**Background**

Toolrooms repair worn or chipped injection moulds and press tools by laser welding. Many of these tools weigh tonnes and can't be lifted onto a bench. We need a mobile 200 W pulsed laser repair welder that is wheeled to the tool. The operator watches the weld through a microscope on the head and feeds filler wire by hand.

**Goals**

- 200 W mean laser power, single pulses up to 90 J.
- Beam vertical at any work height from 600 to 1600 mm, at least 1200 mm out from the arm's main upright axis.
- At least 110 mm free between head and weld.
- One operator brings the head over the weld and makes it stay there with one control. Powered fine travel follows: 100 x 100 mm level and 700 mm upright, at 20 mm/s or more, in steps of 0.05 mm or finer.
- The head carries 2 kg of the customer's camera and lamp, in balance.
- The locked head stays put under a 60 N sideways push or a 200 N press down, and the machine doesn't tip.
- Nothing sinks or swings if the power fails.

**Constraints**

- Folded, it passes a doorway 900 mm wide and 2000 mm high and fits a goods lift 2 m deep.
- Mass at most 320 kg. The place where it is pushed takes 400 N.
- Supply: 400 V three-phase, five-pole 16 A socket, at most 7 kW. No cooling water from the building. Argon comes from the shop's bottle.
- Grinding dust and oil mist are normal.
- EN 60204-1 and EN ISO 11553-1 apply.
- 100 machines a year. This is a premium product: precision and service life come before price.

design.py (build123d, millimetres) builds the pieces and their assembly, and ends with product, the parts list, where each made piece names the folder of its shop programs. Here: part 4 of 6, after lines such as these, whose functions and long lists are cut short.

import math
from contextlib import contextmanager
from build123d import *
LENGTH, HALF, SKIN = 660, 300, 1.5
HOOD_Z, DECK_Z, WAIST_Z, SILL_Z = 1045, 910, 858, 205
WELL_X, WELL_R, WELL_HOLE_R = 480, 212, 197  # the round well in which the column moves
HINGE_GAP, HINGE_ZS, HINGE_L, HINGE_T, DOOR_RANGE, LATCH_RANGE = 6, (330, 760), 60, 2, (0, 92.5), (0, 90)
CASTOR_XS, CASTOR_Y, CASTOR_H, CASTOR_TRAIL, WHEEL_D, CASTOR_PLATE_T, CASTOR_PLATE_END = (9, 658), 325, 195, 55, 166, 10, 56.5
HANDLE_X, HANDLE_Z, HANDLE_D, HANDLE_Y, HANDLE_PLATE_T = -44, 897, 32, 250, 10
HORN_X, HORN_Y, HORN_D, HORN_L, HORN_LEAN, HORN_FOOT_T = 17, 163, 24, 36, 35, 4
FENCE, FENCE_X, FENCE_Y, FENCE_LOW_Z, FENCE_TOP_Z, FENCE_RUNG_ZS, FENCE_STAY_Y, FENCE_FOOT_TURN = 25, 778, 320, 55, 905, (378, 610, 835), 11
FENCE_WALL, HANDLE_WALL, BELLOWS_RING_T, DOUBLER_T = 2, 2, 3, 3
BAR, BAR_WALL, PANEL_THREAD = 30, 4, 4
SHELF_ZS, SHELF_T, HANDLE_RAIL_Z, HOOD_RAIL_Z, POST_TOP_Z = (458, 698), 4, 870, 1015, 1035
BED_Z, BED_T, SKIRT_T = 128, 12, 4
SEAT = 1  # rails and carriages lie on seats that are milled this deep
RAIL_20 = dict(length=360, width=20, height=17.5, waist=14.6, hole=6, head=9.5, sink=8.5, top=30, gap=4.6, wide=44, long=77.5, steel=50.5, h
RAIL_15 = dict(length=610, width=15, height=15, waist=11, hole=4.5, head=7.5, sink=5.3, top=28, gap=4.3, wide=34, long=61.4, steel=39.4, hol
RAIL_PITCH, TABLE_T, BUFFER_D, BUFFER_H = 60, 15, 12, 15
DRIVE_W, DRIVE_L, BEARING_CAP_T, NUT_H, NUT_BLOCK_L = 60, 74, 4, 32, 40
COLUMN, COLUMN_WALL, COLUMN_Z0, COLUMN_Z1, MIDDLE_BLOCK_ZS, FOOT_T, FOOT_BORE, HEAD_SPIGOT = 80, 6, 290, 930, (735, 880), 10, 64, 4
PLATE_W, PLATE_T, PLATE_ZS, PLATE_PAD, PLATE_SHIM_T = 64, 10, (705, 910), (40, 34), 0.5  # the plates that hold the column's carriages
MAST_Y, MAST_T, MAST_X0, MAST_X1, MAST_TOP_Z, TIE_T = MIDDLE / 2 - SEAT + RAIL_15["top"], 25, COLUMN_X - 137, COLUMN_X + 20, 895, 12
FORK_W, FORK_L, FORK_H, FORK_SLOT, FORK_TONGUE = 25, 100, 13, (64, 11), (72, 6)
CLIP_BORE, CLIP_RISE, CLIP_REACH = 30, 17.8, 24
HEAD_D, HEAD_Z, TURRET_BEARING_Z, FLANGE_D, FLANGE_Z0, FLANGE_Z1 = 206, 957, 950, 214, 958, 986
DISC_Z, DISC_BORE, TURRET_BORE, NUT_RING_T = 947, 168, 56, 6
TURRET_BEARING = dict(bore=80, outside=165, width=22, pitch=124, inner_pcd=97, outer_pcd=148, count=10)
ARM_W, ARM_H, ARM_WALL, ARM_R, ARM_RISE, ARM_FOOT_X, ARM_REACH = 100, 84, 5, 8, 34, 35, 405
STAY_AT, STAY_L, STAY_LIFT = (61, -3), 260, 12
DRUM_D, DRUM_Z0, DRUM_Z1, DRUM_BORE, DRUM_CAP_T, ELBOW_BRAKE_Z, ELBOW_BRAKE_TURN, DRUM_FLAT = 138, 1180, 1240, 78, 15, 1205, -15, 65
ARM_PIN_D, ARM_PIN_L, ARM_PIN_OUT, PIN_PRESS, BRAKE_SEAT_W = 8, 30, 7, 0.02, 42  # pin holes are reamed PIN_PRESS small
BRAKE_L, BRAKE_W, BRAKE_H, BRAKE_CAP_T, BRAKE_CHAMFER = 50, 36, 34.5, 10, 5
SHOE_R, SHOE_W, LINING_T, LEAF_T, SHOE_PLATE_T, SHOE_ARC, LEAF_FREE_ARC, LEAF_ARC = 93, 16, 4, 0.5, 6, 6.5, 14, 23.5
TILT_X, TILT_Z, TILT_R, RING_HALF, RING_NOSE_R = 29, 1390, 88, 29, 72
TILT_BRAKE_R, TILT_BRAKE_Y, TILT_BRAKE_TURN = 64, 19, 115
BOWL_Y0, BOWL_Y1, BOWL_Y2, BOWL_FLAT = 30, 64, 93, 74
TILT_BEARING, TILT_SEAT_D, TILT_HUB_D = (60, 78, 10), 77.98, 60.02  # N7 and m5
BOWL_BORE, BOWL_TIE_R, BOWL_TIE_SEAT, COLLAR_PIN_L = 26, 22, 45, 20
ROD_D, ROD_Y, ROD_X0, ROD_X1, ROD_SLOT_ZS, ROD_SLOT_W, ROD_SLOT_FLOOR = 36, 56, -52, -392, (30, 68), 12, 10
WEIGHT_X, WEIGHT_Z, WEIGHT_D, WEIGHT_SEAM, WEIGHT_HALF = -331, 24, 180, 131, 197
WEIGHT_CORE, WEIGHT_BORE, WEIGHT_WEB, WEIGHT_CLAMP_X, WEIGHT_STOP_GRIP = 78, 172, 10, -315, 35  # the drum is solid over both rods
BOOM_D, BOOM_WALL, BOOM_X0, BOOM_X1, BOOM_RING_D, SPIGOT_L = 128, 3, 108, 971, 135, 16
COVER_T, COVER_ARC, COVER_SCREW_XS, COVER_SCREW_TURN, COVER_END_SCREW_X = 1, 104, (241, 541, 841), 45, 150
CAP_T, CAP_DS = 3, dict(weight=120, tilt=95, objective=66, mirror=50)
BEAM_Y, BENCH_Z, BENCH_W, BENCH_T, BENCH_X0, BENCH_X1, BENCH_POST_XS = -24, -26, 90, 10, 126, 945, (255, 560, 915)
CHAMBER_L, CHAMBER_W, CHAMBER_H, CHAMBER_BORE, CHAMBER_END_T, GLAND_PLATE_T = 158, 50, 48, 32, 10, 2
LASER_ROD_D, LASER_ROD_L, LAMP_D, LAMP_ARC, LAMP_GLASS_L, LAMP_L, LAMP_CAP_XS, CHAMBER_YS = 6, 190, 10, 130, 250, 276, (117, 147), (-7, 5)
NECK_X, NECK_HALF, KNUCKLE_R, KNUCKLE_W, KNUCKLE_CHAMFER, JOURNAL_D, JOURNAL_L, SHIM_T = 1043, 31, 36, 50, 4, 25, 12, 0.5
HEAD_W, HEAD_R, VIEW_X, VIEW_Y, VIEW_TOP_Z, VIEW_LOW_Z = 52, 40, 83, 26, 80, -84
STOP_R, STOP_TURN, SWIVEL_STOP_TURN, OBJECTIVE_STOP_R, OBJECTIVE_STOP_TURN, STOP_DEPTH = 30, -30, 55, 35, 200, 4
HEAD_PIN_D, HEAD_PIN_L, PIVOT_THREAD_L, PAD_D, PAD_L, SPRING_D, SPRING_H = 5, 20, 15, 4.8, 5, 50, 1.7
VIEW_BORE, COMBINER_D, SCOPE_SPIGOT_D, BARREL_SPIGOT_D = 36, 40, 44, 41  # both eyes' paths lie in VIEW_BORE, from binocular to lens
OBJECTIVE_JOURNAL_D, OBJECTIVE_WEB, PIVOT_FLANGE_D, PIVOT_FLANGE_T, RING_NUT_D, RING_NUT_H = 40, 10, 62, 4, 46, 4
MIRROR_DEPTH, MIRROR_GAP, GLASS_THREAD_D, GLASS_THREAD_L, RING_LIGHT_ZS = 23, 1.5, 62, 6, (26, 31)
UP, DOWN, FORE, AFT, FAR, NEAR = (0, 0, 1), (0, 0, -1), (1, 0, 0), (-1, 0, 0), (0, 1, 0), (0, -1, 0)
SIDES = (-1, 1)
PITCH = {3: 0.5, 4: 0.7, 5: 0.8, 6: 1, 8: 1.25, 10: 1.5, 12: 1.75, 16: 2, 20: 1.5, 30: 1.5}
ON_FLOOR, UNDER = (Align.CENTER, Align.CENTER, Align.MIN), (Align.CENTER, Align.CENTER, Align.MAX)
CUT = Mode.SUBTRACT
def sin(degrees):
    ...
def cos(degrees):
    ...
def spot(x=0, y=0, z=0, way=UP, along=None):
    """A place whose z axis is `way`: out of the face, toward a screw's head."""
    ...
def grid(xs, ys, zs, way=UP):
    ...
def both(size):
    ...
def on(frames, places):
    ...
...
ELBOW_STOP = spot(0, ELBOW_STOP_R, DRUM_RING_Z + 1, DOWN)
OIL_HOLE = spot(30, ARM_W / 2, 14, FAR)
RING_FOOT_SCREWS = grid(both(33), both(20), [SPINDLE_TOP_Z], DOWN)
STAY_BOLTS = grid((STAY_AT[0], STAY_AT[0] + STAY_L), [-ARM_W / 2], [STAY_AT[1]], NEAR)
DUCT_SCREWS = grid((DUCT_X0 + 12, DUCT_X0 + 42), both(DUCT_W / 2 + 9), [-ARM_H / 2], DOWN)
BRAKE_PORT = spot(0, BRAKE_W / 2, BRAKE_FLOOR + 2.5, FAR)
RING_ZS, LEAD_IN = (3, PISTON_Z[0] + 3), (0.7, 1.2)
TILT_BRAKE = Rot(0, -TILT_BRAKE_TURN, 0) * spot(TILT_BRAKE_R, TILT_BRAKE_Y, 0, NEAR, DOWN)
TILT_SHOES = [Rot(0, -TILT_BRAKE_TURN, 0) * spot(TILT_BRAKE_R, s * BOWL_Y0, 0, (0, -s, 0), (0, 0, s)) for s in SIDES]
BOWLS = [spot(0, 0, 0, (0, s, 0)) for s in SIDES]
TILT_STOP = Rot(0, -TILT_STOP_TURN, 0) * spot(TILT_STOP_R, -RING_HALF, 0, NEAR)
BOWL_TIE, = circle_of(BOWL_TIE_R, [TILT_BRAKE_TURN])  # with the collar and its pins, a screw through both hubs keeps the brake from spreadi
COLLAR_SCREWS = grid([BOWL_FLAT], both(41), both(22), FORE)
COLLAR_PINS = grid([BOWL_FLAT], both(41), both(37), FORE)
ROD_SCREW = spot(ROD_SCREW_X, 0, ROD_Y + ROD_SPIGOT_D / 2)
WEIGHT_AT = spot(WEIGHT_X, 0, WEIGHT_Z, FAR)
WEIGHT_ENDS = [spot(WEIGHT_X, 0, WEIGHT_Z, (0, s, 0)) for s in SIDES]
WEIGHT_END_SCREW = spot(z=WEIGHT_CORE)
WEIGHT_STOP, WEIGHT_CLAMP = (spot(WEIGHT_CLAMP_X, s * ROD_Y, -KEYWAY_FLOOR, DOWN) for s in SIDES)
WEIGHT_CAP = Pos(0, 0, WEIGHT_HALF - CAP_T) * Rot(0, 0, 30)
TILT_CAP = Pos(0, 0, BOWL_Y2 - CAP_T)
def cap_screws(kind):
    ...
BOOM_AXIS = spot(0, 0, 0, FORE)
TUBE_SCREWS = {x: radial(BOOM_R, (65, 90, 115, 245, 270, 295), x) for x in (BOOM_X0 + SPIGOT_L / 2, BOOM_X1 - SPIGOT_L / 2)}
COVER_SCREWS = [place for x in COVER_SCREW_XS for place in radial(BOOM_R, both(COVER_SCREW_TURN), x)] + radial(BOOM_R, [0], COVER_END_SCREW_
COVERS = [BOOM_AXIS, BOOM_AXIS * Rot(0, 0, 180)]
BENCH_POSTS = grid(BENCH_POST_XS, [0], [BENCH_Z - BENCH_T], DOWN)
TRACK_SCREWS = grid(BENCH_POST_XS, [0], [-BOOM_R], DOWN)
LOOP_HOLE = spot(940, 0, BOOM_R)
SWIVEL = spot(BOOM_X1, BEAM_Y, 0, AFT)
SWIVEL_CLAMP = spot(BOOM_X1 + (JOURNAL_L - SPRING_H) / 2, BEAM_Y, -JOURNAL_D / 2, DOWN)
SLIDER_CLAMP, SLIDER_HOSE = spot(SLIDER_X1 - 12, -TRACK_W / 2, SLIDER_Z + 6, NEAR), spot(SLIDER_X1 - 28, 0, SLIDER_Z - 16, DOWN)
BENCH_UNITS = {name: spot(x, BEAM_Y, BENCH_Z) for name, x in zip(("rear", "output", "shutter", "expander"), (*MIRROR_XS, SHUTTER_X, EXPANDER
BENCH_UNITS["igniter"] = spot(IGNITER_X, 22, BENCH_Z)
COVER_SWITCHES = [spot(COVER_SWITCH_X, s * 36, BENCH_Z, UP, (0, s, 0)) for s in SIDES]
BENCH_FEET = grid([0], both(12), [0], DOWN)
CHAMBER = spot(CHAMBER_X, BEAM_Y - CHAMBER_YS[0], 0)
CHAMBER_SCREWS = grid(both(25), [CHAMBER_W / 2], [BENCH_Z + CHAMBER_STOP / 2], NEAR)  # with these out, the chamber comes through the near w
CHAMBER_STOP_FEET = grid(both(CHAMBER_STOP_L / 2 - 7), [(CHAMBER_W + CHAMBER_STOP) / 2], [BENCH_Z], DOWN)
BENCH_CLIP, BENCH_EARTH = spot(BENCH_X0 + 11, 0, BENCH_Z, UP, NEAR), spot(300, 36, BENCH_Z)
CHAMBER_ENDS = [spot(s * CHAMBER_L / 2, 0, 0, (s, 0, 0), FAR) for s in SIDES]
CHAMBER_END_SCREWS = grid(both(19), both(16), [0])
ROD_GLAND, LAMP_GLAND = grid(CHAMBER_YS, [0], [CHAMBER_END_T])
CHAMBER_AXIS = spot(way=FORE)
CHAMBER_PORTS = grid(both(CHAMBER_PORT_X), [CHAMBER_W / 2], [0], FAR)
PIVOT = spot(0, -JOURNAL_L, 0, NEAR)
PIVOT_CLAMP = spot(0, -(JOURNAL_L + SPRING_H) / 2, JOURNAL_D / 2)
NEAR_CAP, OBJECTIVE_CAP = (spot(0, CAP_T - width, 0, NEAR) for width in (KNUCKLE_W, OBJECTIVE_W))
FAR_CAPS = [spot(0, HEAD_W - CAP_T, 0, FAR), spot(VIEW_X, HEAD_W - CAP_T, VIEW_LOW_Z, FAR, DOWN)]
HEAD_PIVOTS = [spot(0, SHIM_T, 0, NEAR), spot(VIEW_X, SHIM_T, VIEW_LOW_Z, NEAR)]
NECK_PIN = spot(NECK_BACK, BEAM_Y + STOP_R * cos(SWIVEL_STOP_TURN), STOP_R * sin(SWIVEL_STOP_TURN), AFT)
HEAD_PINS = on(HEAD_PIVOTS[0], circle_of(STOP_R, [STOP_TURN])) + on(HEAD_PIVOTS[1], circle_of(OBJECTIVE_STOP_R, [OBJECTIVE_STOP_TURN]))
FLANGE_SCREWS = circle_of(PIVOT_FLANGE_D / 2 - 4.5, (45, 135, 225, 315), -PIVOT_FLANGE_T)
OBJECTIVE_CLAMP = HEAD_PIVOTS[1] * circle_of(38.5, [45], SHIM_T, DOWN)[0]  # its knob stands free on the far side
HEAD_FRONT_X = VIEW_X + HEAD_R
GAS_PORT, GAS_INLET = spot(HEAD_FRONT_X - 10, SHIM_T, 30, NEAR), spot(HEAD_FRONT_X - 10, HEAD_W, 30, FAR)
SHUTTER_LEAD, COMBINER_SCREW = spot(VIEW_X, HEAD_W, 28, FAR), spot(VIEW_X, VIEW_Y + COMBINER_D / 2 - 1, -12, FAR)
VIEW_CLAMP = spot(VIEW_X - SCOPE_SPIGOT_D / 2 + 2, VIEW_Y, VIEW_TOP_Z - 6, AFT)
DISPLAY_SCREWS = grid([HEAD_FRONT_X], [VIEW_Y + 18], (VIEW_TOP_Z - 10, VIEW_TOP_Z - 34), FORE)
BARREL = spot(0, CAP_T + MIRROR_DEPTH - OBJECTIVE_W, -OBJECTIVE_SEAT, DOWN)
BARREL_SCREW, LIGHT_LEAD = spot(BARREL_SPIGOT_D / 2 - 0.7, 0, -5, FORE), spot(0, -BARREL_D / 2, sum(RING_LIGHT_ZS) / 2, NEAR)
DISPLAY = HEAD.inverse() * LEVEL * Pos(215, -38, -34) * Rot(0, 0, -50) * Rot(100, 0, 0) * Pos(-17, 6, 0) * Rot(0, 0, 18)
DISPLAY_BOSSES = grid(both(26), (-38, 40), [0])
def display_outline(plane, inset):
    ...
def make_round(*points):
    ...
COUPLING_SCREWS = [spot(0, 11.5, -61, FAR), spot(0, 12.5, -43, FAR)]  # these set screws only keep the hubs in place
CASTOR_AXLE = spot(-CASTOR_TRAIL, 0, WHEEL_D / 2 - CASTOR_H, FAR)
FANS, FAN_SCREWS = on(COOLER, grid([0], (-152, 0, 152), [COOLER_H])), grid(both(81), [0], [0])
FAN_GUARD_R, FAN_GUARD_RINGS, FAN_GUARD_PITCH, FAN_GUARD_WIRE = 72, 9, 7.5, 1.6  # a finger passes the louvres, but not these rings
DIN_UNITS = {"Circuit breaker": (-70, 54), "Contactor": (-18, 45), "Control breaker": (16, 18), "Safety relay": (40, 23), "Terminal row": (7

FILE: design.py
BINOCULAR = VIEW.inverse() * LEVEL * Pos(112, VIEW_Y, 28)
EYEPIECES = [BINOCULAR * Pos(140, y, 92) * Rot(0, 58, 0) for y in both(32)]


def make_viewing_wedge():
    with BuildPart() as wedge:
        bore, spigot, groove = VIEW_BORE / 2, SCOPE_SPIGOT_D / 2 - 0.05, SCOPE_SPIGOT_D / 2 - 2
        turned((bore, -12), (spigot, -12), (spigot, -8.6), (groove, -8.6), (groove, -3.4), (spigot, -3.4), (spigot, 0), (30, 0), (30, 5), (bore, 5))
        with BuildSketch(Plane.XY.offset(5)):
            Circle(28)
        with BuildSketch(Plane(BINOCULAR * Pos(8, 0, 24))):
            Circle(36)
        loft()
        boss([BINOCULAR * Pos(8, 0, 23)], 38, 9)
    return wedge.part


def make_binocular():
    rows = [(-38, 25, 24, 32), (-24, 36, 24, 42), (20, 44, 24, 66), (58, 50, 24, 88), (74, 48, 34, 84)]
    with BuildPart() as binocular:
        for inset in (0, 0.8):
            for x, half, z0, z1 in rows:
                with BuildSketch(Plane(BINOCULAR * spot(x, 0, (z0 + z1) / 2, FORE))):
                    RectangleRounded(2 * (half - inset), z1 - z0 - 2 * inset, min(12, (z1 - z0) / 2 - 1) - inset)
            loft(ruled=True)
            if not inset:  # seams between base, cover and prism case
                with Locations(BINOCULAR * Pos(0, 0, 39)):
                    Box(200, 120, 1.2, mode=CUT)
                with Locations(BINOCULAR * Pos(48, 0, 50)):
                    Box(1.2, 120, 100, mode=CUT)
        boss(lifted(EYEPIECES, -100), 31, 100)
        drill([BINOCULAR * Pos(8, 0, 32)], 38, 8)
        drill(EYEPIECES, 23.2, 22)  # eyepiece tubes to ISO 10937
    return binocular.part


def make_eyepiece():
    return make_round((0, -20), (11.6, -20), (11.6, 0), (19, 0), (19, 12), (17.5, 12), (17.5, 16), (19.5, 16), (19.5, 30), (18, 30), (18, 34), (20, 34), (20, 56), (16, 60), (11, 60), (11, 54), (0, 54))


def make_jointed_hose(*points, inlet=False):
    """Ball-jointed 1/4 inch hose from an M10 stud at the origin, through `points`, to its nozzle. Gas comes through the stud, or by a side `inlet`."""
    path = Edge.make_spline([(0, 0, 16), *points], tangents=[(0, 0, 1), Vector(points[-1]) - Vector(points[-2])])
    count = int((path.length - 34) // 14)
    joints = [path.position_at(14 * k / path.length) for k in range(count + 1)]
    links = [Location(Plane(a, z_dir=b - a)) for a, b in zip(joints, joints[1:] + [Vector(points[-1])])]
    with BuildPart() as hose:
        turned((0, -10), (5, -10), (5, 0), (8, 0), (8, 9), (4.5, 9), (4.5, 15), (0, 15))
        if inlet:
            boss([spot(0, 0, 5, NEAR)], 7, 20)
        with Locations(*links[:-1]):
            add(make_round((0, -4), (6, -4), (8, -1), (8, 3), (4.5, 9), (4.5, 12), (0, 12)))
        with Locations(links[-1]):
            add(make_round((0, -4), (6, -4), (8, -1), (8, 6), (4, 12), (3, 40), (0, 40)))
        boss([links[-1] * spot(0, 0, 3, FORE)], 7, 12)  # the cock, with its wing
        with Locations(links[-1] * Pos(14, 0, 3)):
            Box(6, 2.5, 16)
    return hose.part


def make_gas_fitting():
    with BuildPart() as fitting:
        turned((2, -10), (5, -10), (5, 0), (7, 0), (7, 5), (0, 5), (0, 0), (2, 0))
        boss(grid(both(4.5), [0], [5]), 9.5, 12)
    return fitting.part


def make_foot_pedal():
    with BuildPart() as pedal:
        extrude(outline([(-95, 0), (95, 0), (95, 115), (-95, 62)], Plane.YZ, 6), 132, both=True)
        with Locations(*[Pos(x, 0, 87) * Rot(15.6, 0, 0) for x in both(62)]):  # the treadles
            Box(105, 150, 12, align=ON_FLOOR)
        block(-60, 110, -95, -90, 18, 42, CUT)
    return pedal.part


def make_joystick():
    return make_round((0, 0), (70, 0), (72, 4), (72, 38), (62, 50), (24, 52), (20, 62), (8, 76), (7, 88), (14, 96), (15, 118), (9, 126), (0, 127))


def make_mains_plug():  # IEC 60309, 16 A, five poles
    return make_round((0, 0), (10, 0), (16, 8), (18, 30), (29, 48), (31.5, 90), (31.5, 96), (28, 96), (28, 132), (25, 132), (25, 97), (0, 97))


def make_keypad():
    with BuildPart() as keypad:
        extrude(display_outline(Plane.XY, 3.2), -2)
        block(-27, 27, -22, 22, -9, 1, CUT)
        drill(DISPLAY_BOSSES, 3.2, 2)
        boss(grid((-13, 0, 13), (-33, -46), [0]), 9, 0.6)
    return keypad.part


def make_lcd():
    with BuildPart() as lcd:
        block(-26.9, 26.9, -21.9, 21.9, -2, 0)
        block(-31, 31, -26, 26, -9, -2)
    return lcd.part


# ---------------------------------------------------------------- where each copy goes, in the order of assembly
PLACES, BODIES, JOINS, SCREWS, STEPS = {}, {"cabinet": []}, [], {}, [[]]


def copies(piece, body, places):
    placed = PLACES.setdefault(piece, [])
    names = [f"{piece}-{len(placed) + k + 1}" for k in range(len(places))]
    placed += places
    BODIES.setdefault(body, []).extend(names)
    return names


def step(names, way, frame=Location(), travel=900, last=None):
    """`last` is a short move from the place outward, where the long one doesn't lead all the way in."""
    way = [round(v, 6) for v in (Location((0, 0, 0), frame.orientation) * Pos(way)).position]
    STEPS[-1].append({"put": names, "path": [list(last), [v * travel for v in way]]} if last else {"put": names, "from": way, "travel": travel})


def put(piece, body, places=Location(), way=UP, travel=900):
    """Fits copies of a piece, each from `way` in its own frame; returns their names."""
    places = places if isinstance(places, list) else [places]
    names, ways = copies(piece, body, places), {}
    for name, place in zip(names, places):
        ways.setdefault(tuple(round(v, 4) + 0 for v in (Location((0, 0, 0), place.orientation) * Pos(way)).position), (place, []))[1].append(name)
    for place, together in ways.values():
        step(together, way, place, travel)
    return names


def put_unit(place, way, *parts, travel=900):
    """Fits a bought unit whose parts, each (piece, body) or (piece, body, place), come together."""
    names = [copies(piece, body, [own[0] if own else place])[0] for piece, body, *own in parts]
    step(names, way, place, travel)
    return names


def screw(kind, d, length, body, places, grip, well=5):
    name = f"{kind} screw M{d}x{length}"
    SCREWS[name] = (kind, d, length)
    return put(name, body, lifted(places, grip), travel=length + well)


def panel_screws(places, grip):
    return screw("Button", PANEL_THREAD, 6 if grip <= 2 else 8, "cabinet", places, grip)


def join(how, names, to):
    JOINS.extend([name, other, how] for name in names for other in to)


def earth(place, to, body="cabinet"):
    join("weld", put("Earth stud", body, place, travel=20), [to])


@contextmanager
def bench(name, way, frame=Location(), travel=1000, last=None):
    """What is fitted inside this block is built aside, and then goes on as one from `way`."""
    STEPS.append([])
    yield
    steps = STEPS.pop()
    STEPS[-1].append({"group": name, "steps": steps})
    step(["@" + name], way, frame, travel, last)


# the frame is welded
put("Bed plate", "cabinet")
join("weld", put("Skirt", "cabinet", grid([0], both(HALF - SKIN - SKIRT_T / 2), [0], NEAR), FAR), ["Bed plate-1"])
for k, sill in enumerate(put("Sill", "cabinet", SILLS, FAR)):
    join("weld", [f"Skirt-{k + 1}", f"Castor plate-{k + 1}", f"Castor plate-{k + 3}", f"Rear post-{k + 1}", f"Front post-{k + 1}", "Cross rail-1", "Cross rail-2"], [sill])
    join("weld", [f"Side rail-{2 * k + 1}", f"Side rail-{2 * k + 2}", f"Top rail-{k + 1}"], [f"Rear post-{k + 1}", f"Front post-{k + 1}"])
    join("weld", ["Handle rail-1", "Hood rail-1"], [f"Rear post-{k + 1}"])
    join("weld", ["Front rail-1"], [f"Top rail-{k + 1}"])
put("Castor plate", "cabinet", CASTOR_PLATES, FORE)
put("Cross rail", "cabinet", CROSS_RAILS, AFT)
put("Rear post", "cabinet", REAR_POSTS)
put("Front post", "cabinet", FRONT_POSTS)
put("Side rail", "cabinet", SIDE_RAILS[:2], AFT)
put("Side rail", "cabinet", SIDE_RAILS[2:], FORE)
put("Top rail", "cabinet", TOP_RAILS, FAR)
put("Handle rail", "cabinet", HANDLE_RAIL, AFT)
put("Hood rail", "cabinet", HOOD_RAIL, AFT)
put("Front rail", "cabinet", FRONT_RAIL, FORE)
earth(LOW_STUD, "Rear post-1")

for k, s in enumerate(SIDES, 1):
    earth(REAR_POST_STUDS[s], f"Rear post-{k}")
    earth(FRONT_POST_STUDS[s], f"Front post-{k}")

CASTOR_NAMES, CASTOR_TURNS, PEDAL_TURNS = ("right rear", "left rear", "right front", "left front"), (-55, 0, 0, 0), (135, -135, 52, -52)
WHEELS = [place * Rot(0, 0, turn) * CASTOR_AXLE for place, turn in zip(CASTORS, CASTOR_TURNS)]
for k, (name, place) in enumerate(zip(CASTOR_NAMES, CASTORS)):
    put_unit(place, DOWN, ("Castor head", "cabinet"), ("Castor pedal", "cabinet", place * Rot(0, 0, PEDAL_TURNS[k])),
             ("Castor fork", f"{name} fork" if k < 2 else "cabinet", place * Rot(0, 0, CASTOR_TURNS[k])), ("Castor wheel", f"{name} wheel", WHEELS[k]))
screw("Cap", 12, 30, "cabinet", CASTORS, CASTOR_PLATE_T)

# water tank and pump
put("Water tank", "cabinet", TANK)
screw("Cap", 5, 12, "cabinet", on(TANK, TANK_FEET), 4)
put("Filter cartridge", "cabinet", TANK * FILTER, travel=150)
put("Water pump", "cabinet", PUMP)
screw("Cap", 5, 12, "cabinet", on(PUMP, PUMP_FEET), 3)


def drive(axis, frame, nut_at, fixed, moving, motor, ball_screw):
    """Builds one ball screw drive on the bench: housing, bearing, screw with its nut, coupling and motor."""
    turning = f"{axis} screw"
    housing = put("Drive housing", fixed, frame)
    put_unit(frame * Pos(0, 0, -16), UP, ("Screw bearing outer", fixed), ("Screw bearing inner", turning))
    put("Bearing cap", fixed, frame)
    screw("Cap", 4, 12, fixed, on(frame, BEARING_CAP_SCREWS), BEARING_CAP_T)
    with bench(f"{axis} spindle", UP, frame):
        put_unit(frame, UP, (ball_screw, turning), (ball_screw.replace("screw", "nut"), moving, nut_at))
        put("Nut block", moving, nut_at)
        screw("Cap", 5, 20, moving, on(nut_at, NUT_SCREWS), 10)
    put("Bearing spacer", turning, frame, DOWN)
    put("Lock nut", turning, frame, DOWN)
    put("Coupling", turning, frame, DOWN)
    put_unit(frame, DOWN, (motor, fixed), (motor + " rotor", turning))
    screw("Cap", 4, 12, fixed, on(frame, MOTOR_SCREWS), 5)
    screw("Set", 4, 8, turning, on(frame, COUPLING_SCREWS), 0)
    join("press", put("Window plug", fixed, frame, FAR, 10), housing)


def guide(size, rail, rails, carriages, rail_body, carriage_body):
    """Rails come with their carriages on, which are pushed aside for the screws under them."""
    per_rail, clear, length = len(carriages) // len(rails), rail["long"] / 2 + 6, 20 if rail is RAIL_20 else 16
    for frame in rails:
        own = sorted(carriages, key=lambda place: abs((frame.inverse() * place).position.Y) + abs((frame.inverse() * place).position.Z))[:per_rail]
        _, *names = put_unit(frame, UP, (f"Rail {size}", rail_body), *[(f"Carriage {size}", carriage_body, place) for place in own])
        for hole in on(frame, rail_holes(rail)):
            screw("Cap", rail["thread"], length, rail_body, [hole], rail["height"] - rail["sink"])
            for name, place in zip(names, own):
                away = place.position - hole.position
                if away.length < clear:
                    way = Vector(DOWN) if rail is RAIL_15 else away.normalized() if away.length else Vector(FORE)
                    STEPS[-1][-1]["aside"] = {name: [round(v, 4) for v in way * clear - away]}


def table_switch(body, place):
    put("Switch spacer", body, on(place, SWITCH_SCREWS))
    put("Reference switch", body, place * Pos(0, 0, SWITCH_LIFT))
    screw("Cap", 4, 20, body, on(place, SWITCH_SCREWS), SWITCH_LIFT + 10)


# cross table
guide(20, RAIL_20, X_RAILS, X_BLOCKS, "cabinet", "saddle")
put("Buffer", "cabinet", X_BUFFERS)
table_switch("cabinet", X_SWITCH)
with bench("saddle", UP):
    put("Saddle", "saddle")
    guide(20, RAIL_20, Y_RAILS, Y_BLOCKS, "saddle", "table")
    put("Buffer", "saddle", Y_BUFFERS)
    table_switch("saddle", Y_SWITCH)
    put("Table", "table")
    screw("Cap", 5, 16, "table", on(Y_BLOCKS, block_holes(RAIL_20)), TABLE_T - 5)
    put("Rope adjuster", "table", TABLE_ANCHORS)
    with bench("Y drive", UP):
        drive("Y", Y_DRIVE, Y_NUT_AT, "saddle", "table", "Table motor", "Table screw")
    screw("Cap", 6, 20, "saddle", on(Y_DRIVE, DRIVE_FEET), TABLE_T - 7)
    screw("Cap", 6, 55, "table", on(Y_NUT_AT, NUT_FEET), 43)
screw("Cap", 5, 16, "saddle", on(X_BLOCKS, block_holes(RAIL_20)), TABLE_T - 5)
with bench("X drive", UP):
    drive("X", X_DRIVE, X_NUT_AT, "cabinet", "saddle", "Table motor", "Table screw")
screw("Cap", 6, 25, "cabinet", on(X_DRIVE, DRIVE_FEET), BED_T - SEAT)
screw("Cap", 6, 55, "saddle", on(X_NUT_AT, NUT_FEET), 43)

# controls
put("Plate pillar", "cabinet", GEAR_PLATE_SCREWS[-1] + GEAR_PLATE_SCREWS[1], travel=20)
with bench("drive plate", UP, last=(0, 80, 0)):
    put("Drive plate", "cabinet")
    put("Motor supply", "cabinet", SUPPLY_48)
    put("Stepper driver", "cabinet", DRIVERS)
    screw("Button", 4, 8, "cabinet", on(SUPPLY_48, SUPPLY_FEET) + on(DRIVERS, DRIVER_FEET), 3)
    put("Board pillar", "cabinet", on(BOARD, BOARD_FEET))
    put("Motion board", "cabinet", BOARD * Pos(0, 0, BOARD_LIFT))
    screw("Button", 3, 6, "cabinet", on(BOARD, BOARD_FEET), BOARD_LIFT + BOARD_T)
panel_screws(lifted(GEAR_PLATE_SCREWS[-1], PILLAR_L), SHELF_T)
with bench("mains plate", UP, last=(0, -80, 0)):
    put("Mains plate", "cabinet")
    put("Control supply", "cabinet", SUPPLY_24)
    put("Argon valve", "cabinet", ARGON_VALVE)
    put("Dump unit", "cabinet", DUMP_UNIT)
    screw("Button", 4, 8, "cabinet", on(SUPPLY_24, SUPPLY_FEET) + on(ARGON_VALVE, VALVE_FEET) + on(DUMP_UNIT, DUMP_FEET), 3)
    put("DIN rail", "cabinet", DIN_RAIL)
    for name, (x, _) in DIN_UNITS.items():
        join("snap", put(name, "cabinet", DIN_RAIL * Pos(x, 0, 0)), ["DIN rail-1"])
    screw("Button", 4, 6, "cabinet", on(DIN_RAIL, DIN_FEET), 1)
panel_screws(lifted(GEAR_PLATE_SCREWS[1], PILLAR_L), SHELF_T)

# telescopic column: the screw lifts the middle stage, and two ropes over its sheaves lift the column twice as far
with bench("lift", UP):
    put("Middle stage", "middle stage", MIDDLE_AT)
    with bench("column", UP):
        put("Column tube", "column", COLUMN_AT)
        join("weld", put("Column foot", "column", COLUMN_AT, DOWN) + put("Column head", "column", TURRET), ["Column tube-1"])
        guide(15, RAIL_15, COLUMN_RAILS, MIDDLE_BLOCKS, "column", "middle stage")
        put("Buffer", "column", COLUMN_BUFFERS)
        put("Rope end", "column", COLUMN_ANCHORS, travel=20)
        join("press", put("Foot bush", "column", COLUMN_AT * spot(z=-FOOT_T, way=DOWN), travel=30), ["Column foot-1"])
        put("Brake disc", "column", TURRET)
        screw("Cap", 5, 25, "column", on(TURRET, DISC_SCREWS), DISC_Z - COLUMN_Z1)
        join("press", put("Arm stop pin", "column", TURRET * TURRET_STOP * Pos(0, 0, ARM_PIN_OUT - ARM_PIN_L)), ["Column head-1"])
    put("Carriage shim", "middle stage", PLATE_SEATS)
    put("Carriage plate", "middle stage", lifted(PLATE_SEATS, PLATE_SHIM_T))
    screw("Cap", 4, 16, "middle stage", on(MIDDLE_BLOCKS, block_holes(RAIL_15)), 11)
    screw("Cap", 5, 12, "middle stage", on(PLATE_SEATS, PLATE_SCREWS), PLATE_SHIM_T + 4.5)
    guide(15, RAIL_15, MIDDLE_RAILS, MAST_BLOCKS, "middle stage", "table")
    put("Buffer", "middle stage", MIDDLE_BUFFERS)
    join("glue", put("Lift scale", "middle stage", LIFT_SCALE), ["Middle stage-1"])
    for side, sheave, sheave_block in zip(("right", "left"), SHEAVES, SHEAVE_BLOCKS):
        with bench(f"{side} sheave", UP, sheave_block):
            fork = put("Sheave block", "middle stage", sheave_block)
            put("Sheave", f"{side} sheave", sheave, AFT if side == "right" else FORE)
            join("press", put("Sheave axle", "middle stage", sheave_block * SHEAVE_PIN * Pos(0, 0, -FORK_W + 0.5), travel=30), fork)
        screw("Cap", 5, 14, "middle stage", on(sheave_block, SHEAVE_BLOCK_SCREWS), FORK_H - 5.5)
    with bench("Z drive", AFT):
        drive("Z", Z_DRIVE, Z_NUT_AT, "table", "middle stage", "Lift motor", "Lift screw")
        join("press", put_unit(Z_DRIVE, DOWN, ("Lift brake", "table"), ("Lift brake disc", "Z screw"))[1:], ["Lift motor rotor-1"])
        screw("Cap", 3, 30, "table", on(Z_DRIVE, SHAFT_BRAKE_SCREWS), 25)
    screw("Cap", 6, 50, "middle stage", on(Z_NUT_AT, NUT_FEET), 43)
    with bench("right mast", NEAR):
        put("Right mast", "table")
        put("Reference switch", "table", Z_SWITCH)
        screw("Cap", 4, 16, "table", on(Z_SWITCH, SWITCH_SCREWS), 10)
        join("glue", put("Lead clip", "table", MAST_LEAD_CLIPS), ["Right mast-1"])
        put("Encoder head", "table", LIFT_ENCODER)
        screw("Cap", 4, 16, "table", on(LIFT_ENCODER, ENCODER_SCREWS), 10)
        put("Hose clip", "table", MAST_CLIP)
        screw("Button", 6, 12, "table", [MAST_CLIP * CLIP_SCREW], 2)
    put("Left mast", "table", way=FAR)
    screw("Cap", 4, 25, "table", on(MAST_BLOCKS, block_holes(RAIL_15)), 20)
    screw("Cap", 6, 30, "table", on(Z_DRIVE, DRIVE_FEET), MAST_T - 7)
    put("Mast tie", "table", way=AFT)
    screw("Cap", 8, 30, "table", TIE_SCREWS, TIE_T)
    screw("Cap", 6, 25, "table", on(Z_DRIVE, DRIVE_SIDE_SCREWS), TIE_T)
    join("glue", put("Lead clip", "table", TIE_LEAD_CLIPS), ["Mast tie-1"])
screw("Cap", 8, 30, "table", MAST_FEET, TABLE_T)

for z, units in zip(SHELF_ZS, ((("Charger", CHARGER), ("Capacitor bank", BANK)), (("Oil unit", OIL_UNIT), ("Simmer unit", SIMMER)))):
    with bench(f"shelf at {z}", NEAR, last=(0, 0, 5)):
        put("Shelf", "cabinet", Pos(0, 0, z))
        for name, place in units:
            put(name, "cabinet", place)
            screw("Button", 4, 8, "cabinet", on(place, RACK_FEET), 3)
    for s in SIDES:
        panel_screws([place for place in SHELF_SCREWS[z] if place.position.Y * s > 0], SHELF_T)

# panels
with bench("rear panel", AFT):
    put("Rear panel", "cabinet")
    earth(REAR_STUD, "Rear panel-1")
    for name, place, nut in (("Mains gland", MAINS_GLAND, 25), ("Main switch", MAIN_SWITCH, 22), ("Panel socket", PEDAL_SOCKET, 19), ("Panel socket", INTERLOCK_SOCKET, 19),
                             ("Argon inlet", ARGON_INLET, 19)):
        put(name, "cabinet", place)
        put(f"Panel nut M{nut}", "cabinet", reverse(lifted([place], -SKIN)))
panel_screws(REAR_SCREWS, SKIN)
for k, name in enumerate(("Right rear guard", "Left rear guard")):
    put(name, "cabinet", travel=100)
    screw("Button", 5, 10, "cabinet", on(CASTOR_PLATES[k], GUARD_SCREWS), SKIN)
with bench("handle", AFT):
    put("Handle bar", "cabinet", spot(HANDLE_X, -HANDLE_Y - HANDLE_PLATE_T, HANDLE_Z, FAR))
    join("weld", put("Handle bracket", "cabinet", HANDLE_BRACKETS[0]) + put("Handle bracket", "cabinet", HANDLE_BRACKETS[1], DOWN), ["Handle bar-1"])
    join("glue", put("Handle plug", "cabinet", HANDLE_ENDS), ["Handle bar-1"])
screw("Cap", 5, 16, "cabinet", HANDLE_SCREWS, BAR_WALL, BAR)
with bench("cooler", UP):
    put("Cooler", "cabinet", COOLER)
    put("Fan", "cabinet", FANS)
    put("Fan guard", "cabinet", lifted(FANS, FAN_H))
    screw("Cap", 4, 60, "cabinet", on(FANS, FAN_SCREWS), FAN_H + FAN_GUARD_WIRE)
    put("Air baffle", "cabinet", COOLER, FORE)
    screw("Button", 4, 8, "cabinet", on(COOLER, BAFFLE_SCREWS), SKIN)
    join("press", put("Baffle bush", "cabinet", COOLER * BAFFLE_LEAD, travel=20), ["Air baffle-1"])
panel_screws(COOLER_SCREWS, 2)
for s, side in zip(SIDES, ("Right", "Left")):
    with bench(f"{side} vent panel", (0, s, 0)):
        earth(VENT_STUDS[s], *put(f"{side} vent panel", "cabinet"))
    panel_screws(VENT_SCREWS[s], SKIN)
    body = f"{side.lower()} door"
    with bench(body, (0, s, 0)):
        panel = put(f"{side} door", body)
        earth(DOOR_STUDS[s], *panel, body)
        for place in HINGES[s]:
            join("weld", put_unit(place, FAR, ("Hinge leaf", "cabinet"), ("Hinge flap", body), travel=60)[1:], panel)
        put("Grip nut", body, reverse(lifted([DOOR_GRIPS[s]], -SKIN)), travel=100)
    panel_screws(HINGE_SCREWS[s], HINGE_T)
    STEPS[-1].append({"put": STEPS[-1].pop()["put"], "path": [[-15, 0, 0], [0, -35 * s, 0], [900, 0, 0]]})  # from the open front
    put_unit(DOOR_GRIPS[s], UP, ("Door grip", body), ("Latch bar", f"{side.lower()} latch"), travel=120)
    STEPS[-1][-1]["turn"] = {"at": list(DOOR_GRIPS[s].position), "axis": [0, s, 0], "angle": LATCH_RANGE[1]}
with bench("front panel", FORE):
    earth(FRONT_STUD, *put("Front panel", "cabinet"))
    put("Bow handle", "cabinet", BOW_HANDLE)
    screw("Button", 5, 10, "cabinet", BOW_SCREWS, SKIN)
panel_screws(FRONT_SCREWS, SKIN)
for k, name in enumerate(("Right front guard", "Left front guard"), 2):
    put(name, "cabinet", travel=100)
    screw("Button", 5, 10, "cabinet", on(CASTOR_PLATES[k], GUARD_SCREWS), SKIN)
with bench("hood", UP):
    put("Deck", "cabinet")
    join("weld", put("Deck nose", "cabinet", NOSE, DOWN) + put("Well wall", "cabinet", SCOOP), ["Deck-1"])
    join("weld", put("Hood", "cabinet"), ["Deck-1", "Well wall-1"])
    join("weld", put("Horn doubler", "cabinet", lifted(HORNS, -SKIN), DOWN), ["Hood-1"])
    for name, places in LOUVRES.items():
        join("weld", put(name, "cabinet", places, travel=20), ["Hood-1"])
    earth(HOOD_STUD, "Hood-1")
    join("press", put("Clinch nut", "cabinet", reverse(lifted(BELLOWS_SCREWS, -SKIN)), travel=10), ["Deck-1"])
    put("Horn foot", "cabinet", HORNS)
    horns = on(lifted(HORNS, HORN_FOOT_T), [HORN_AXIS])
    put("Horn", "cabinet", horns)
    screw("Button", 5, 16, "cabinet", reverse(HORNS), SKIN + DOUBLER_T)
    put("Horn knob", "cabinet", lifted(horns, HORN_L))
    for name, place, nut in (("Stop button", STOP_BUTTON, 16), ("Key switch", KEY_SWITCH, 19), ("Panel socket", JOYSTICK_SOCKET, 19)):
        put(name, "cabinet", place)
        put(f"Panel nut M{nut}", "cabinet", reverse(lifted([place], -SKIN)))
    put("Bellows", "column", TURRET)
    put("Bellows ring", "cabinet", Pos(WELL_X, 0, DECK_Z))
    screw("Button", 4, 8, "cabinet", BELLOWS_SCREWS, BELLOWS_RING_T)
panel_screws(HOOD_SCREWS + DECK_SCREWS, SKIN)
join("clamp", put("Band clip", "column", TURRET) + ["Column head-1"], ["Bellows-1"])
put("Console", "cabinet", way=FORE)
panel_screws(CONSOLE_SCREWS, 2 * SKIN)
join("press", put("Panel bush", "cabinet", lifted([PANEL_LEAD], SKIN), travel=20), ["Console-1"])
put("Touch panel", "cabinet", PANEL)
screw("Button", 4, 8, "cabinet", on(PANEL, PANEL_SCREWS), SKIN)
with bench("fence", FORE):
    posts = put("Fence post", "cabinet", grid([FENCE_X], both(FENCE_Y), [FENCE_LOW_Z]))
    join("weld", put("Fence rung", "cabinet", grid([FENCE_X], [FENCE / 2 - FENCE_Y], (FENCE_STAY_Z, *FENCE_RUNG_ZS), FAR), FORE), posts)
    join("weld", put("Fence stay", "cabinet", FENCE_STAYS, DOWN), ["Fence rung-1"])
    top = FENCE_TOP_Z + FENCE / 2
    for k, s in enumerate(SIDES):
        along, across = spot(FENCE_X - 55, s * FENCE_Y, top, FORE), spot(FENCE_X + 22.5, s * (FENCE_Y - FENCE / 2), top, (0, -s, 0))
        arm = put("Fence horn", "cabinet", along, FAR)
        join("weld", arm + put("Fence foot", "cabinet", FENCE_FEET[k], FAR), [posts[k]])
        horn = put("Fence horn", "cabinet", across, FORE)
        join("weld", horn, arm)
        join("press", put("Fence plug", "cabinet", reverse([along]) + lifted([along], FENCE_HORN_L), travel=20), arm)
        join("press", put("Fence plug", "cabinet", lifted([across], FENCE_HORN_L), travel=20), horn)
    for place in on(FENCE_FEET, [FENCE_FOOT_BOLT]):
        put("Levelling screw", "cabinet", Pos(place.position.X, place.position.Y, 0), DOWN, 80)
        put("Nut M10", "cabinet", Pos(place.position.X, place.position.Y, FENCE_LOW_Z), travel=30)
screw("Cap", 8, 35, "cabinet", FENCE_SCREWS, FENCE)


def shoe(name, body, place, backed=True):
    """A lining, bonded on its leaf, with a plate behind it where a piston presses."""
    with bench(f"{name} shoe {len(PLACES.get('Shoe leaf', []))}", DOWN, place, 60):
        leaf = put("Shoe leaf", body, place)
        join("glue", put(f"{name} shoe", body, place, DOWN) + (put("Shoe plate", body, place) if backed else []), leaf)
    screw("Button", 6, 10, body, on(place, LEAF_SCREWS), LEAF_T)


def brake(name, body, place, reach, mounted=True):
    """A brake cylinder, built aside; its set screw stands out by `reach`."""
    with bench(f"{name} cylinder", UP, place, 200):
        put("Brake body", body, place)
        with bench(f"{name} piston", UP, place):
            put("Brake piston", body, place)
            put("Piston ring", body, place * Pos(0, 0, RING_ZS[1]))
            put("Stem ring", body, place * Pos(0, 0, RING_ZS[0]), DOWN)
            length = 35 if reach > 5 else 20
            screw("Set", 6, length, body, [place], length - reach, 25)
        put("Brake springs", body, place)
        put("Brake cap", body, place * Pos(0, 0, BRAKE_H))
        screw("Cap", 5, 16, body, on(place, BRAKE_CAP_SCREWS), BRAKE_H + 4.8)
        if mounted:
            put("Oil banjo", body, place * BRAKE_PORT, travel=20)
    if mounted:
        screw("Cap", 5, 50, body, on(place, BRAKE_SCREWS), BRAKE_H + 4.8)
    else:
        put("Bleed banjo", body, place * BRAKE_PORT, travel=20)


def cap(piece, kind, body, place, mirror=None):
    """A blue cap. One that carries a turning mirror, turned by `mirror` toward the beam, rests on an O-ring, and its three screws tilt it by 5 mrad each way:
    the two small caps lay the beam on the lens's middle and on the crosshair."""
    if mirror is None:
        put(piece, body, place)
    else:
        put(f"{piece} ring", body, place * Pos(0, 0, -MIRROR_GAP / 2), travel=20)
        with bench(f"{piece} {len(PLACES.get(piece, []))}", UP, place):
            join("glue", put(piece, body, place), put("Turning mirror" if kind == "mirror" else "Viewing mirror", body, place * Rot(0, 0, mirror), DOWN))
    screw("Sunk", 3, 8 if mirror is None else 10, body, on(place, cap_screws(kind)), CAP_T)


# turret and lower arm; from here on, all screws are set with thread locker
put("Nut ring", "lower arm", TURRET)
put_unit(TURRET * Pos(0, 0, TURRET_BEARING_Z), UP, ("Turret bearing inner", "column"), ("Turret bearing outer", "lower arm"))
screw("Cap", 5, 25, "column", on(TURRET, TURRET_INNER_SCREWS), TURRET_BEARING["width"] - 5.4)
with bench("lower arm", UP):
    put("Turret flange", "lower arm", TURRET)
    join("weld", put("Lower arm", "lower arm", ARM), put("Elbow drum", "lower arm", DRUM) + ["Turret flange-1"])
    join("press", put("Flange bush", "lower arm", TURRET * spot(z=TURRET_TOP_Z + 2, way=DOWN), travel=30), ["Turret flange-1"])
    shoe("Turret", "lower arm", TURRET * TURRET_SHOE)
screw("Cap", 5, 35, "lower arm", on(TURRET, TURRET_OUTER_SCREWS), 7)
brake("Turret", "lower arm", TURRET * TURRET_BRAKE, FLANGE_Z1 - HEAD_Z - LINING_T - LEAF_T - SHOE_PLATE_T)
join("press", put("Arm bush", "lower arm", ARM * OIL_HOLE, travel=20), ["Lower arm-1"])
join("crimp", put("Rivet nut", "lower arm", on(ARM, STAY_BOLTS), travel=20), ["Lower arm-1"])
put("Stay spacer", "lower arm", on(ARM, STAY_BOLTS))
with bench("stay", NEAR):
    put("Stay rod", "lower arm", ARM * spot(STAY_AT[0] + STAY_L / 2, -ARM_W / 2 - STAY_LIFT, STAY_AT[1], FORE))
    put("Rod end", "lower arm", [ARM * place * Pos(0, 0, STAY_LIFT - 6) * Rot(0, 0, turn) for place, turn in zip(STAY_BOLTS, (0, 180))], AFT)
screw("Button", 8, 40, "lower arm", on(ARM, STAY_BOLTS), STAY_LIFT + 6)

# elbow and tilt
put_unit(DRUM * Pos(0, 0, DRUM_Z1), UP, ("Elbow bearing outer", "lower arm"), ("Elbow bearing inner", "elbow", ELBOW * Pos(0, 0, DRUM_Z1)))
put("Drum ring", "lower arm", DRUM)
screw("Sunk", 5, 30, "lower arm", on(DRUM, ELBOW_OUTER_SCREWS), DRUM_RING_Z - DRUM_Z1)
BOWL_SLEEVE = BOOM * BOWLS[0] * BOWL_TIE

with bench("tilt housing", UP):  # built with its counterweight on a stand, and lowered into the elbow by crane
    put("Tilt ring", "elbow", TILT)
    put("Elbow spindle", "elbow", ELBOW, DOWN)
    screw("Cap", 6, 30, "elbow", on(ELBOW, RING_FOOT_SCREWS), 16)
    for place, seat in ((ELBOW * ELBOW_STOP, "Elbow spindle-1"), (TILT * TILT_STOP, "Tilt ring-1")):
        join("press", put("Arm stop pin", "elbow", place * Pos(0, 0, ARM_PIN_OUT - ARM_PIN_L), travel=40), [seat])
    shoe("Tilt", "elbow", TILT * TILT_SHOES[1])
    brake("Tilt", "elbow", TILT * TILT_BRAKE, BOWL_Y0 - TILT_BRAKE_Y - LINING_T - LEAF_T - SHOE_PLATE_T, mounted=False)
    shoe("Tilt", "elbow", TILT * TILT_SHOES[0], backed=False)
    for k, bowl in enumerate(on(BOOM, BOWLS)):
        outer, inner = put_unit(bowl * Pos(0, 0, RING_HALF - TILT_BEARING[2]), UP, ("Tilt bearing outer", "elbow"), ("Tilt bearing inner", "boom"))
        join("press", [outer], ["Tilt ring-1"])
        if k:
            put("Tie sleeve", "boom", BOWL_SLEEVE, DOWN)
        join("press", [inner], put("Tilt bowl", "boom", bowl))
    screw("Cap", 8, 80, "boom", [BOWL_SLEEVE], BOWL_TIE_SEAT)
    put("Weight rod", "boom", [BOOM * spot(ROD_X0, y, 0, AFT, NEAR) for y in both(ROD_Y)], travel=60)
    for k, bowl in enumerate(on(BOOM, BOWLS)):
        screw("Cap", 8, 30, "boom", [bowl * ROD_SCREW], 8)
        cap("Tilt cap", "tilt", "boom", bowl * TILT_CAP)
        join("press", put("Collar pin", "boom", on(BOOM, lifted(COLLAR_PINS[2 * k:2 * k + 2], -COLLAR_PIN_L / 2)), travel=20), [f"Tilt bowl-{k + 1}"])
    put("Boom collar", "boom", BOOM * BOOM_AXIS)
    screw("Cap", 8, 30, "boom", on(BOOM, COLLAR_SCREWS), 16)
    join("press", put("Collar seal", "boom", BOOM * BOOM_AXIS), ["Boom collar-1"])
    with bench("counterweight", AFT, BOOM, 170):
        put("Weight drum", "counterweight", BOOM * WEIGHT_AT)
        for end in on(BOOM, WEIGHT_ENDS):
            put("Weight end", "counterweight", end)
            screw("Cap", 10, 120, "counterweight", [end * WEIGHT_END_SCREW], WEIGHT_HALF - CAP_T - 11 - WEIGHT_CORE)
            cap("Weight cap", "weight", "counterweight", end * WEIGHT_CAP)
    STOP_SCREW, = screw("Cap", 8, WEIGHT_STOP_GRIP, "counterweight", [BOOM * WEIGHT_STOP], WEIGHT_STOP_GRIP + 0.5, 25)
    put("Weight lever", "counterweight", BOOM * WEIGHT_CLAMP * Pos(0, 0, 55) * Rot(0, 0, 195), travel=70)
put("Brake drum", "elbow", ELBOW, DOWN, 100)
screw("Cap", 5, 75, "elbow", on(ELBOW, BRAKE_DRUM_SCREWS), 0)
put("Drum cap", "lower arm", DRUM, FORE)
screw("Cap", 4, 16, "lower arm", on(DRUM, DRUM_CAP_SCREWS), 9)
put("Hose duct", "lower arm", ARM, DOWN)
screw("Button", 4, 8, "lower arm", on(ARM, DUCT_SCREWS), SKIN)
with bench("elbow shoe", UP, DRUM * ELBOW_BRAKE, 60):
    plate = put("Elbow shoe plate", "lower arm", DRUM * ELBOW_BRAKE)
    join("glue", put("Elbow shoe", "lower arm", DRUM * ELBOW_BRAKE, DOWN) + put("Elbow leaf", "lower arm", DRUM * ELBOW_BRAKE), plate)
brake("Elbow", "lower arm", DRUM * ELBOW_BRAKE * Pos(0, 0, LEAF_T), 0.1)

# boom, with the resonator on its bench
put("Boom tube", "boom", BOOM * BOOM_AXIS)
screw("Button", 5, 10, "boom", on(BOOM * BOOM_AXIS, TUBE_SCREWS[BOOM_X0 + SPIGOT_L / 2]), 0)
with bench("resonator", FORE, BOOM):
    put("Optical bench", "boom", BOOM)
    put("Bench post", "boom", on(BOOM, BENCH_POSTS))
    chamber = BOOM * CHAMBER
    put("Chamber stop", "boom", chamber)
    with bench("pump chamber", UP, BOOM):
        put("Pump chamber", "boom", chamber)
        with bench("reflector", FORE, BOOM):  # the tips of the hose nipples hold it, and turn its flow tube's bores to rod and lamp
            join("glue", put("Reflector", "boom", chamber * CHAMBER_AXIS), put("Flow tube", "boom", chamber * CHAMBER_AXIS))
        put("Hose nipple", "boom", on(chamber, CHAMBER_PORTS))
        for end in on(chamber, CHAMBER_ENDS):
            put("Chamber ring", "boom", end * Pos(0, 0, -0.8))
            put("Chamber end", "boom", end)
            put("Gland ring", "boom", end * ROD_GLAND * Pos(0, 0, -0.9))
            put("Lamp ring", "boom", end * LAMP_GLAND * Pos(0, 0, -0.9))
            put("Gland plate", "boom", end * Pos(0, 0, CHAMBER_END_T))
            screw("Cap", 4, 20, "boom", on(end, CHAMBER_END_SCREWS), CHAMBER_END_T + GLAND_PLATE_T)
        # rod and lamp are held by their O-rings
        join("press", put("Laser rod", "boom", chamber * spot(0, CHAMBER_YS[0], 0, FORE)), ["Gland ring-1", "Gland ring-2"])
        join("press", put("Flashlamp", "boom", chamber * spot(0, CHAMBER_YS[1], 0, FORE)), ["Lamp ring-1", "Lamp ring-2"])
        join("press", put("Lamp cap", "boom", [chamber * spot(0, CHAMBER_YS[1], 0, (s, 0, 0), FAR) for s in SIDES], travel=40), ["Flashlamp-1"])
    screw("Cap", 4, 60, "boom", on(chamber, CHAMBER_SCREWS), CHAMBER_W)
    for name, piece in (("rear", "Rear mirror"), ("output", "Output mirror")):
        mount = BOOM * BENCH_UNITS[name] * Rot(0, 0, 180 * (name == "output"))
        with bench(f"{name} mirror", UP, mount):
            join("glue", put("Mirror mount", "boom", mount), put(piece, "boom", mount * spot(10, 0, -BENCH_Z, FORE)))
    for name, piece in (("shutter", "Beam shutter"), ("expander", "Beam expander"), ("igniter", "Igniter")):
        put(piece, "boom", BOOM * BENCH_UNITS[name])
    put("Cover switch", "boom", on(BOOM, COVER_SWITCHES))
    screw("Cap", 4, 16, "boom", on(on(BOOM, [*BENCH_UNITS.values(), *COVER_SWITCHES]), BENCH_FEET) + on(chamber, CHAMBER_STOP_FEET), BENCH_T)
    put("Hose clip", "boom", BOOM * BENCH_CLIP)
    screw("Button", 6, 12, "boom", [BOOM * BENCH_CLIP * CLIP_SCREW], 2)
    put("Earth lug", "boom", BOOM * BENCH_EARTH * Rot(0, 0, 180))
    screw("Button", 5, 8, "boom", [BOOM * BENCH_EARTH], 0.8)
put("Tool track", "boom", BOOM, DOWN)
screw("Cap", 6, 20, "boom", on(BOOM, TRACK_SCREWS), 7)
with bench("slider", FORE, BOOM):
    put("Tool slider", "boom", BOOM)
    put("Boom gas hose", "boom", BOOM * SLIDER_HOSE)
put("Slider lever", "boom", BOOM * SLIDER_CLAMP * Pos(0, 0, 12) * Rot(0, 0, -65))
join("press", put("Boom bush", "boom", BOOM * LOOP_HOLE, travel=20), ["Boom tube-1"])
put("Boom cover", "boom", on(BOOM, COVERS), FORE)
screw("Button", 3, 5, "boom", on(on(BOOM, COVERS), COVER_SCREWS), COVER_T)

# head
def pivot_parts(body, place):
    """The spring and the two washers of a hollow pivot, laid on the knuckle that it goes through."""
    put("Pivot washer", body, place, travel=60)
    put("Pivot spring", body, place, DOWN, 20)
    put("Pivot washer", body, place * Pos(0, 0, -JOURNAL_L - SHIM_T), DOWN, 20)


with bench("head", FORE, BOOM):
    put("Boom end", "boom", BOOM * BOOM_AXIS)
    pivot_parts("boom", BOOM * SWIVEL)
    with bench("neck", FORE, NECK):
        join("press", put("Neck", "neck", NECK), put("Stop pin", "neck", NECK * NECK_PIN * Pos(0, 0, STOP_DEPTH - HEAD_PIN_L)))
    join("glue", put("Hollow pivot", "neck", BOOM * SWIVEL), ["Neck-1"])  # the pivots' threads are locked with retaining compound
    put("Clamp pad", "boom", BOOM * SWIVEL_CLAMP, travel=60)
    screw("Set", 6, 16, "boom", [BOOM * SWIVEL_CLAMP], PAD_L + 16)
    pivot_parts("neck", NECK * PIVOT)
    with bench("head body", FAR, HEAD):
        join("press", put("Head body", "head", HEAD), put("Stop pin", "head", lifted(on(HEAD, HEAD_PINS), STOP_DEPTH - HEAD_PIN_L)))
    join("glue", put("Hollow pivot", "head", NECK * PIVOT), ["Head body-1"])
    put("Clamp pad", "neck", NECK * PIVOT_CLAMP, travel=30)
    screw("Set", 6, 16, "neck", [NECK * PIVOT_CLAMP], PAD_L + 16)
    pivot = HEAD * HEAD_PIVOTS[1]
    put("Objective pivot", "head", pivot)
    screw("Sunk", 3, 10, "head", on(pivot, FLANGE_SCREWS), PIVOT_FLANGE_T)
    put("Wave washer", "head", pivot)
    put("Objective elbow", "objective", OBJECTIVE, NEAR)
    put("Objective washer", "head", pivot * Pos(0, 0, SHIM_T + OBJECTIVE_WEB))
    put("Ring nut", "head", pivot * Pos(0, 0, 2 * SHIM_T + OBJECTIVE_WEB))
    put("Clamp pad", "head", HEAD * OBJECTIVE_CLAMP, travel=60)
    cap("Mirror cap", "mirror", "neck", NECK * NEAR_CAP, 180)
    cap("Objective cap", "objective", "objective", OBJECTIVE * OBJECTIVE_CAP, -90)
    cap("Mirror cap", "mirror", "head", HEAD * FAR_CAPS[0], 0)
    cap("Objective cap", "objective", "head", HEAD * FAR_CAPS[1], 180)
    put("Thumb screw", "head", HEAD * OBJECTIVE_CLAMP * Pos(0, 0, PAD_L + 55), travel=60)
    barrel = OBJECTIVE * BARREL
    join("glue", put("Lens barrel", "objective", barrel), put("Focusing lens", "objective", barrel) + put("Ring light", "objective", barrel))
    screw("Set", 4, 10, "objective", [barrel * BARREL_SCREW], 10)
    put("Protective glass", "objective", barrel)
    put("Beam dump", "head", HEAD * spot(HEAD_FRONT_X, VIEW_Y, 0, FORE))
    put("Beam combiner", "head", VIEW)
    screw("Set", 4, 8, "head", [HEAD * COMBINER_SCREW], 8)
    join("glue", put("Viewing shutter", "head", VIEW), ["Head body-1"])
    put("Gas fitting", "head", HEAD * GAS_INLET)
    put("Head gas hose", "head", HEAD * GAS_PORT)
    put("Display housing", "head", HEAD * DISPLAY, (DISPLAY.inverse() * Pos(1, 0, 0)).position - DISPLAY.inverse().position)
    screw("Cap", 4, 14, "head", on(HEAD, DISPLAY_SCREWS), 6)
    put_unit(HEAD * DISPLAY * Pos(0, 0, -3), UP, ("Keypad", "head"), ("Keypad display", "head"), travel=20)
    screw("Tapping", 2.9, 9.5, "head", on(HEAD * DISPLAY, DISPLAY_BOSSES), -3)
    put_unit(VIEW, UP, ("Viewing wedge", "microscope"), ("Binocular", "microscope"), *[("Eyepiece", "microscope", place) for place in on(VIEW, EYEPIECES)])
    put("Microscope screw", "head", HEAD * VIEW_CLAMP * Pos(0, 0, 25), travel=30)
screw("Button", 5, 10, "boom", on(BOOM * BOOM_AXIS, TUBE_SCREWS[BOOM_X1 - SPIGOT_L / 2]), 0)


for place, socket in ((PEDAL_SOCKET, "Panel socket-1"), (JOYSTICK_SOCKET, "Panel socket-3")):
    join("press", put("Cable plug", "cabinet", place, travel=20), [socket])
PEDAL_AT, JOYSTICK_AT, MAINS_PLUG_AT = Pos(1790, 510, 0) * Rot(0, 0, 5), Pos(1540, 660, 0), spot(-520, -300, 31.5, AFT)
BESIDE = put("Foot pedal", "cabinet", PEDAL_AT, travel=200) + put("Joystick", "cabinet", JOYSTICK_AT, travel=200) + put("Mains plug", "cabinet", MAINS_PLUG_AT, travel=200)

# ---------------------------------------------------------------- the product
WHITE, BLUE, BLACK, SILVER = "#d2d1cb paint", "#1c3466 paint", "#232426 paint", "#c9c8c4 paint"
HEAD_HOSE = [((HEAD * GAS_PORT).inverse() * LEVEL * Pos(p)).position for p in ((112, -55, -58), (116, -92, -76), (90, -118, -104), (16, -112, -121), (-114, -100, -136), (-150, -84, -156))]
DOORS = ((1, -1, "right"), (2, 1, "left"))
STANDARD = {"Cap": "ISO4762 M", "Button": "ISO7380 M", "Sunk": "ISO10642 M", "Set": "ISO4026 M", "Tapping": "TAPPING "}


def point(place):
    return [round(v, 4) for v in place.position]


def direction(frame, way):
    return point(Location((0, 0, 0), frame.orientation) * Pos(way))


def thread(male, d, places, length, pitch=None):
    return [{"male": male, "d": d, "pitch": pitch or PITCH[d], "from": point(place), "to": point(place * Pos(0, 0, -length))} for place in places]


def made(name, material, finish, threads=None):
    return {name: {"folder": name.lower().replace(" ", "_"), "material": material, "finish": finish, **({"threads": threads} if threads else {})}}


def bought(name, sold_as, material, finish, grams, threads=None, **more):
    return {name: {"bought": sold_as, "material": material, "finish": finish, "grams": grams, **({"threads": threads} if threads else {}), **more}}


def joint(name, kind, base, moves, frame, way, limits=None, **more):
    return {"name": name, "type": kind, "on": base, "moves": moves, "at": point(frame), "axis": direction(frame, way), **({"range": list(limits)} if limits else {}), **more}


def cable(d, finish, *corners, bend=3.5):
    """A cable along straight runs from corner to corner, bent at `bend` diameters; a name among the corners is the body that carries those after it."""
    body, stops = "cabinet", []
    for corner in corners:
        if isinstance(corner, str):
            body = corner
        else:
            stops.append((body, corner.position if isinstance(corner, Location) else Vector(corner)))
    runs = [b - a for (_, a), (_, b) in zip(stops, stops[1:])]
    wanted = [0, *[bend * d * math.tan(math.radians(a.get_angle(b) / 2)) for a, b in zip(runs, runs[1:])], 0]
    room = [min(1, 0.97 * run.length / (wanted[k] + wanted[k + 1] or 1)) for k, run in enumerate(runs)]
    legs = [0, *[wanted[k] * min(room[k - 1:k + 1]) for k in range(1, len(runs))], 0]
    through = []
    for k, run in enumerate(runs):
        way = run.normalized()
        for (body, corner), leg in ((stops[k], legs[k]), (stops[k + 1], -legs[k + 1])):
            through.append([body, point(Pos(corner + way * leg)), point(Pos(way))])
    return {"d": d, "finish": finish, "through": through}


def along(frame, *points):
    return [frame * Pos(p) for p in points]


def coiled(start, end, radius, turns):
    """The corners of a coiled lead."""
    frame, length = Location(Plane(start, z_dir=Vector(end) - Vector(start))), (Vector(end) - Vector(start)).length
    return along(frame, *[(radius * cos(90 * k), radius * sin(90 * k), length * k / (4 * turns)) for k in range(4 * turns + 1)])


# The umbilical hangs from a clip in a loop behind the lift, rises in the column, and runs through turret, arm, duct, elbow and tilt ring to a clip in the boom.
HANG_X, HANG_Y, CLIP_Z = MAST_CLIP.position.X, CLIP_RISE - MAST_Y, BENCH_Z + CLIP_RISE
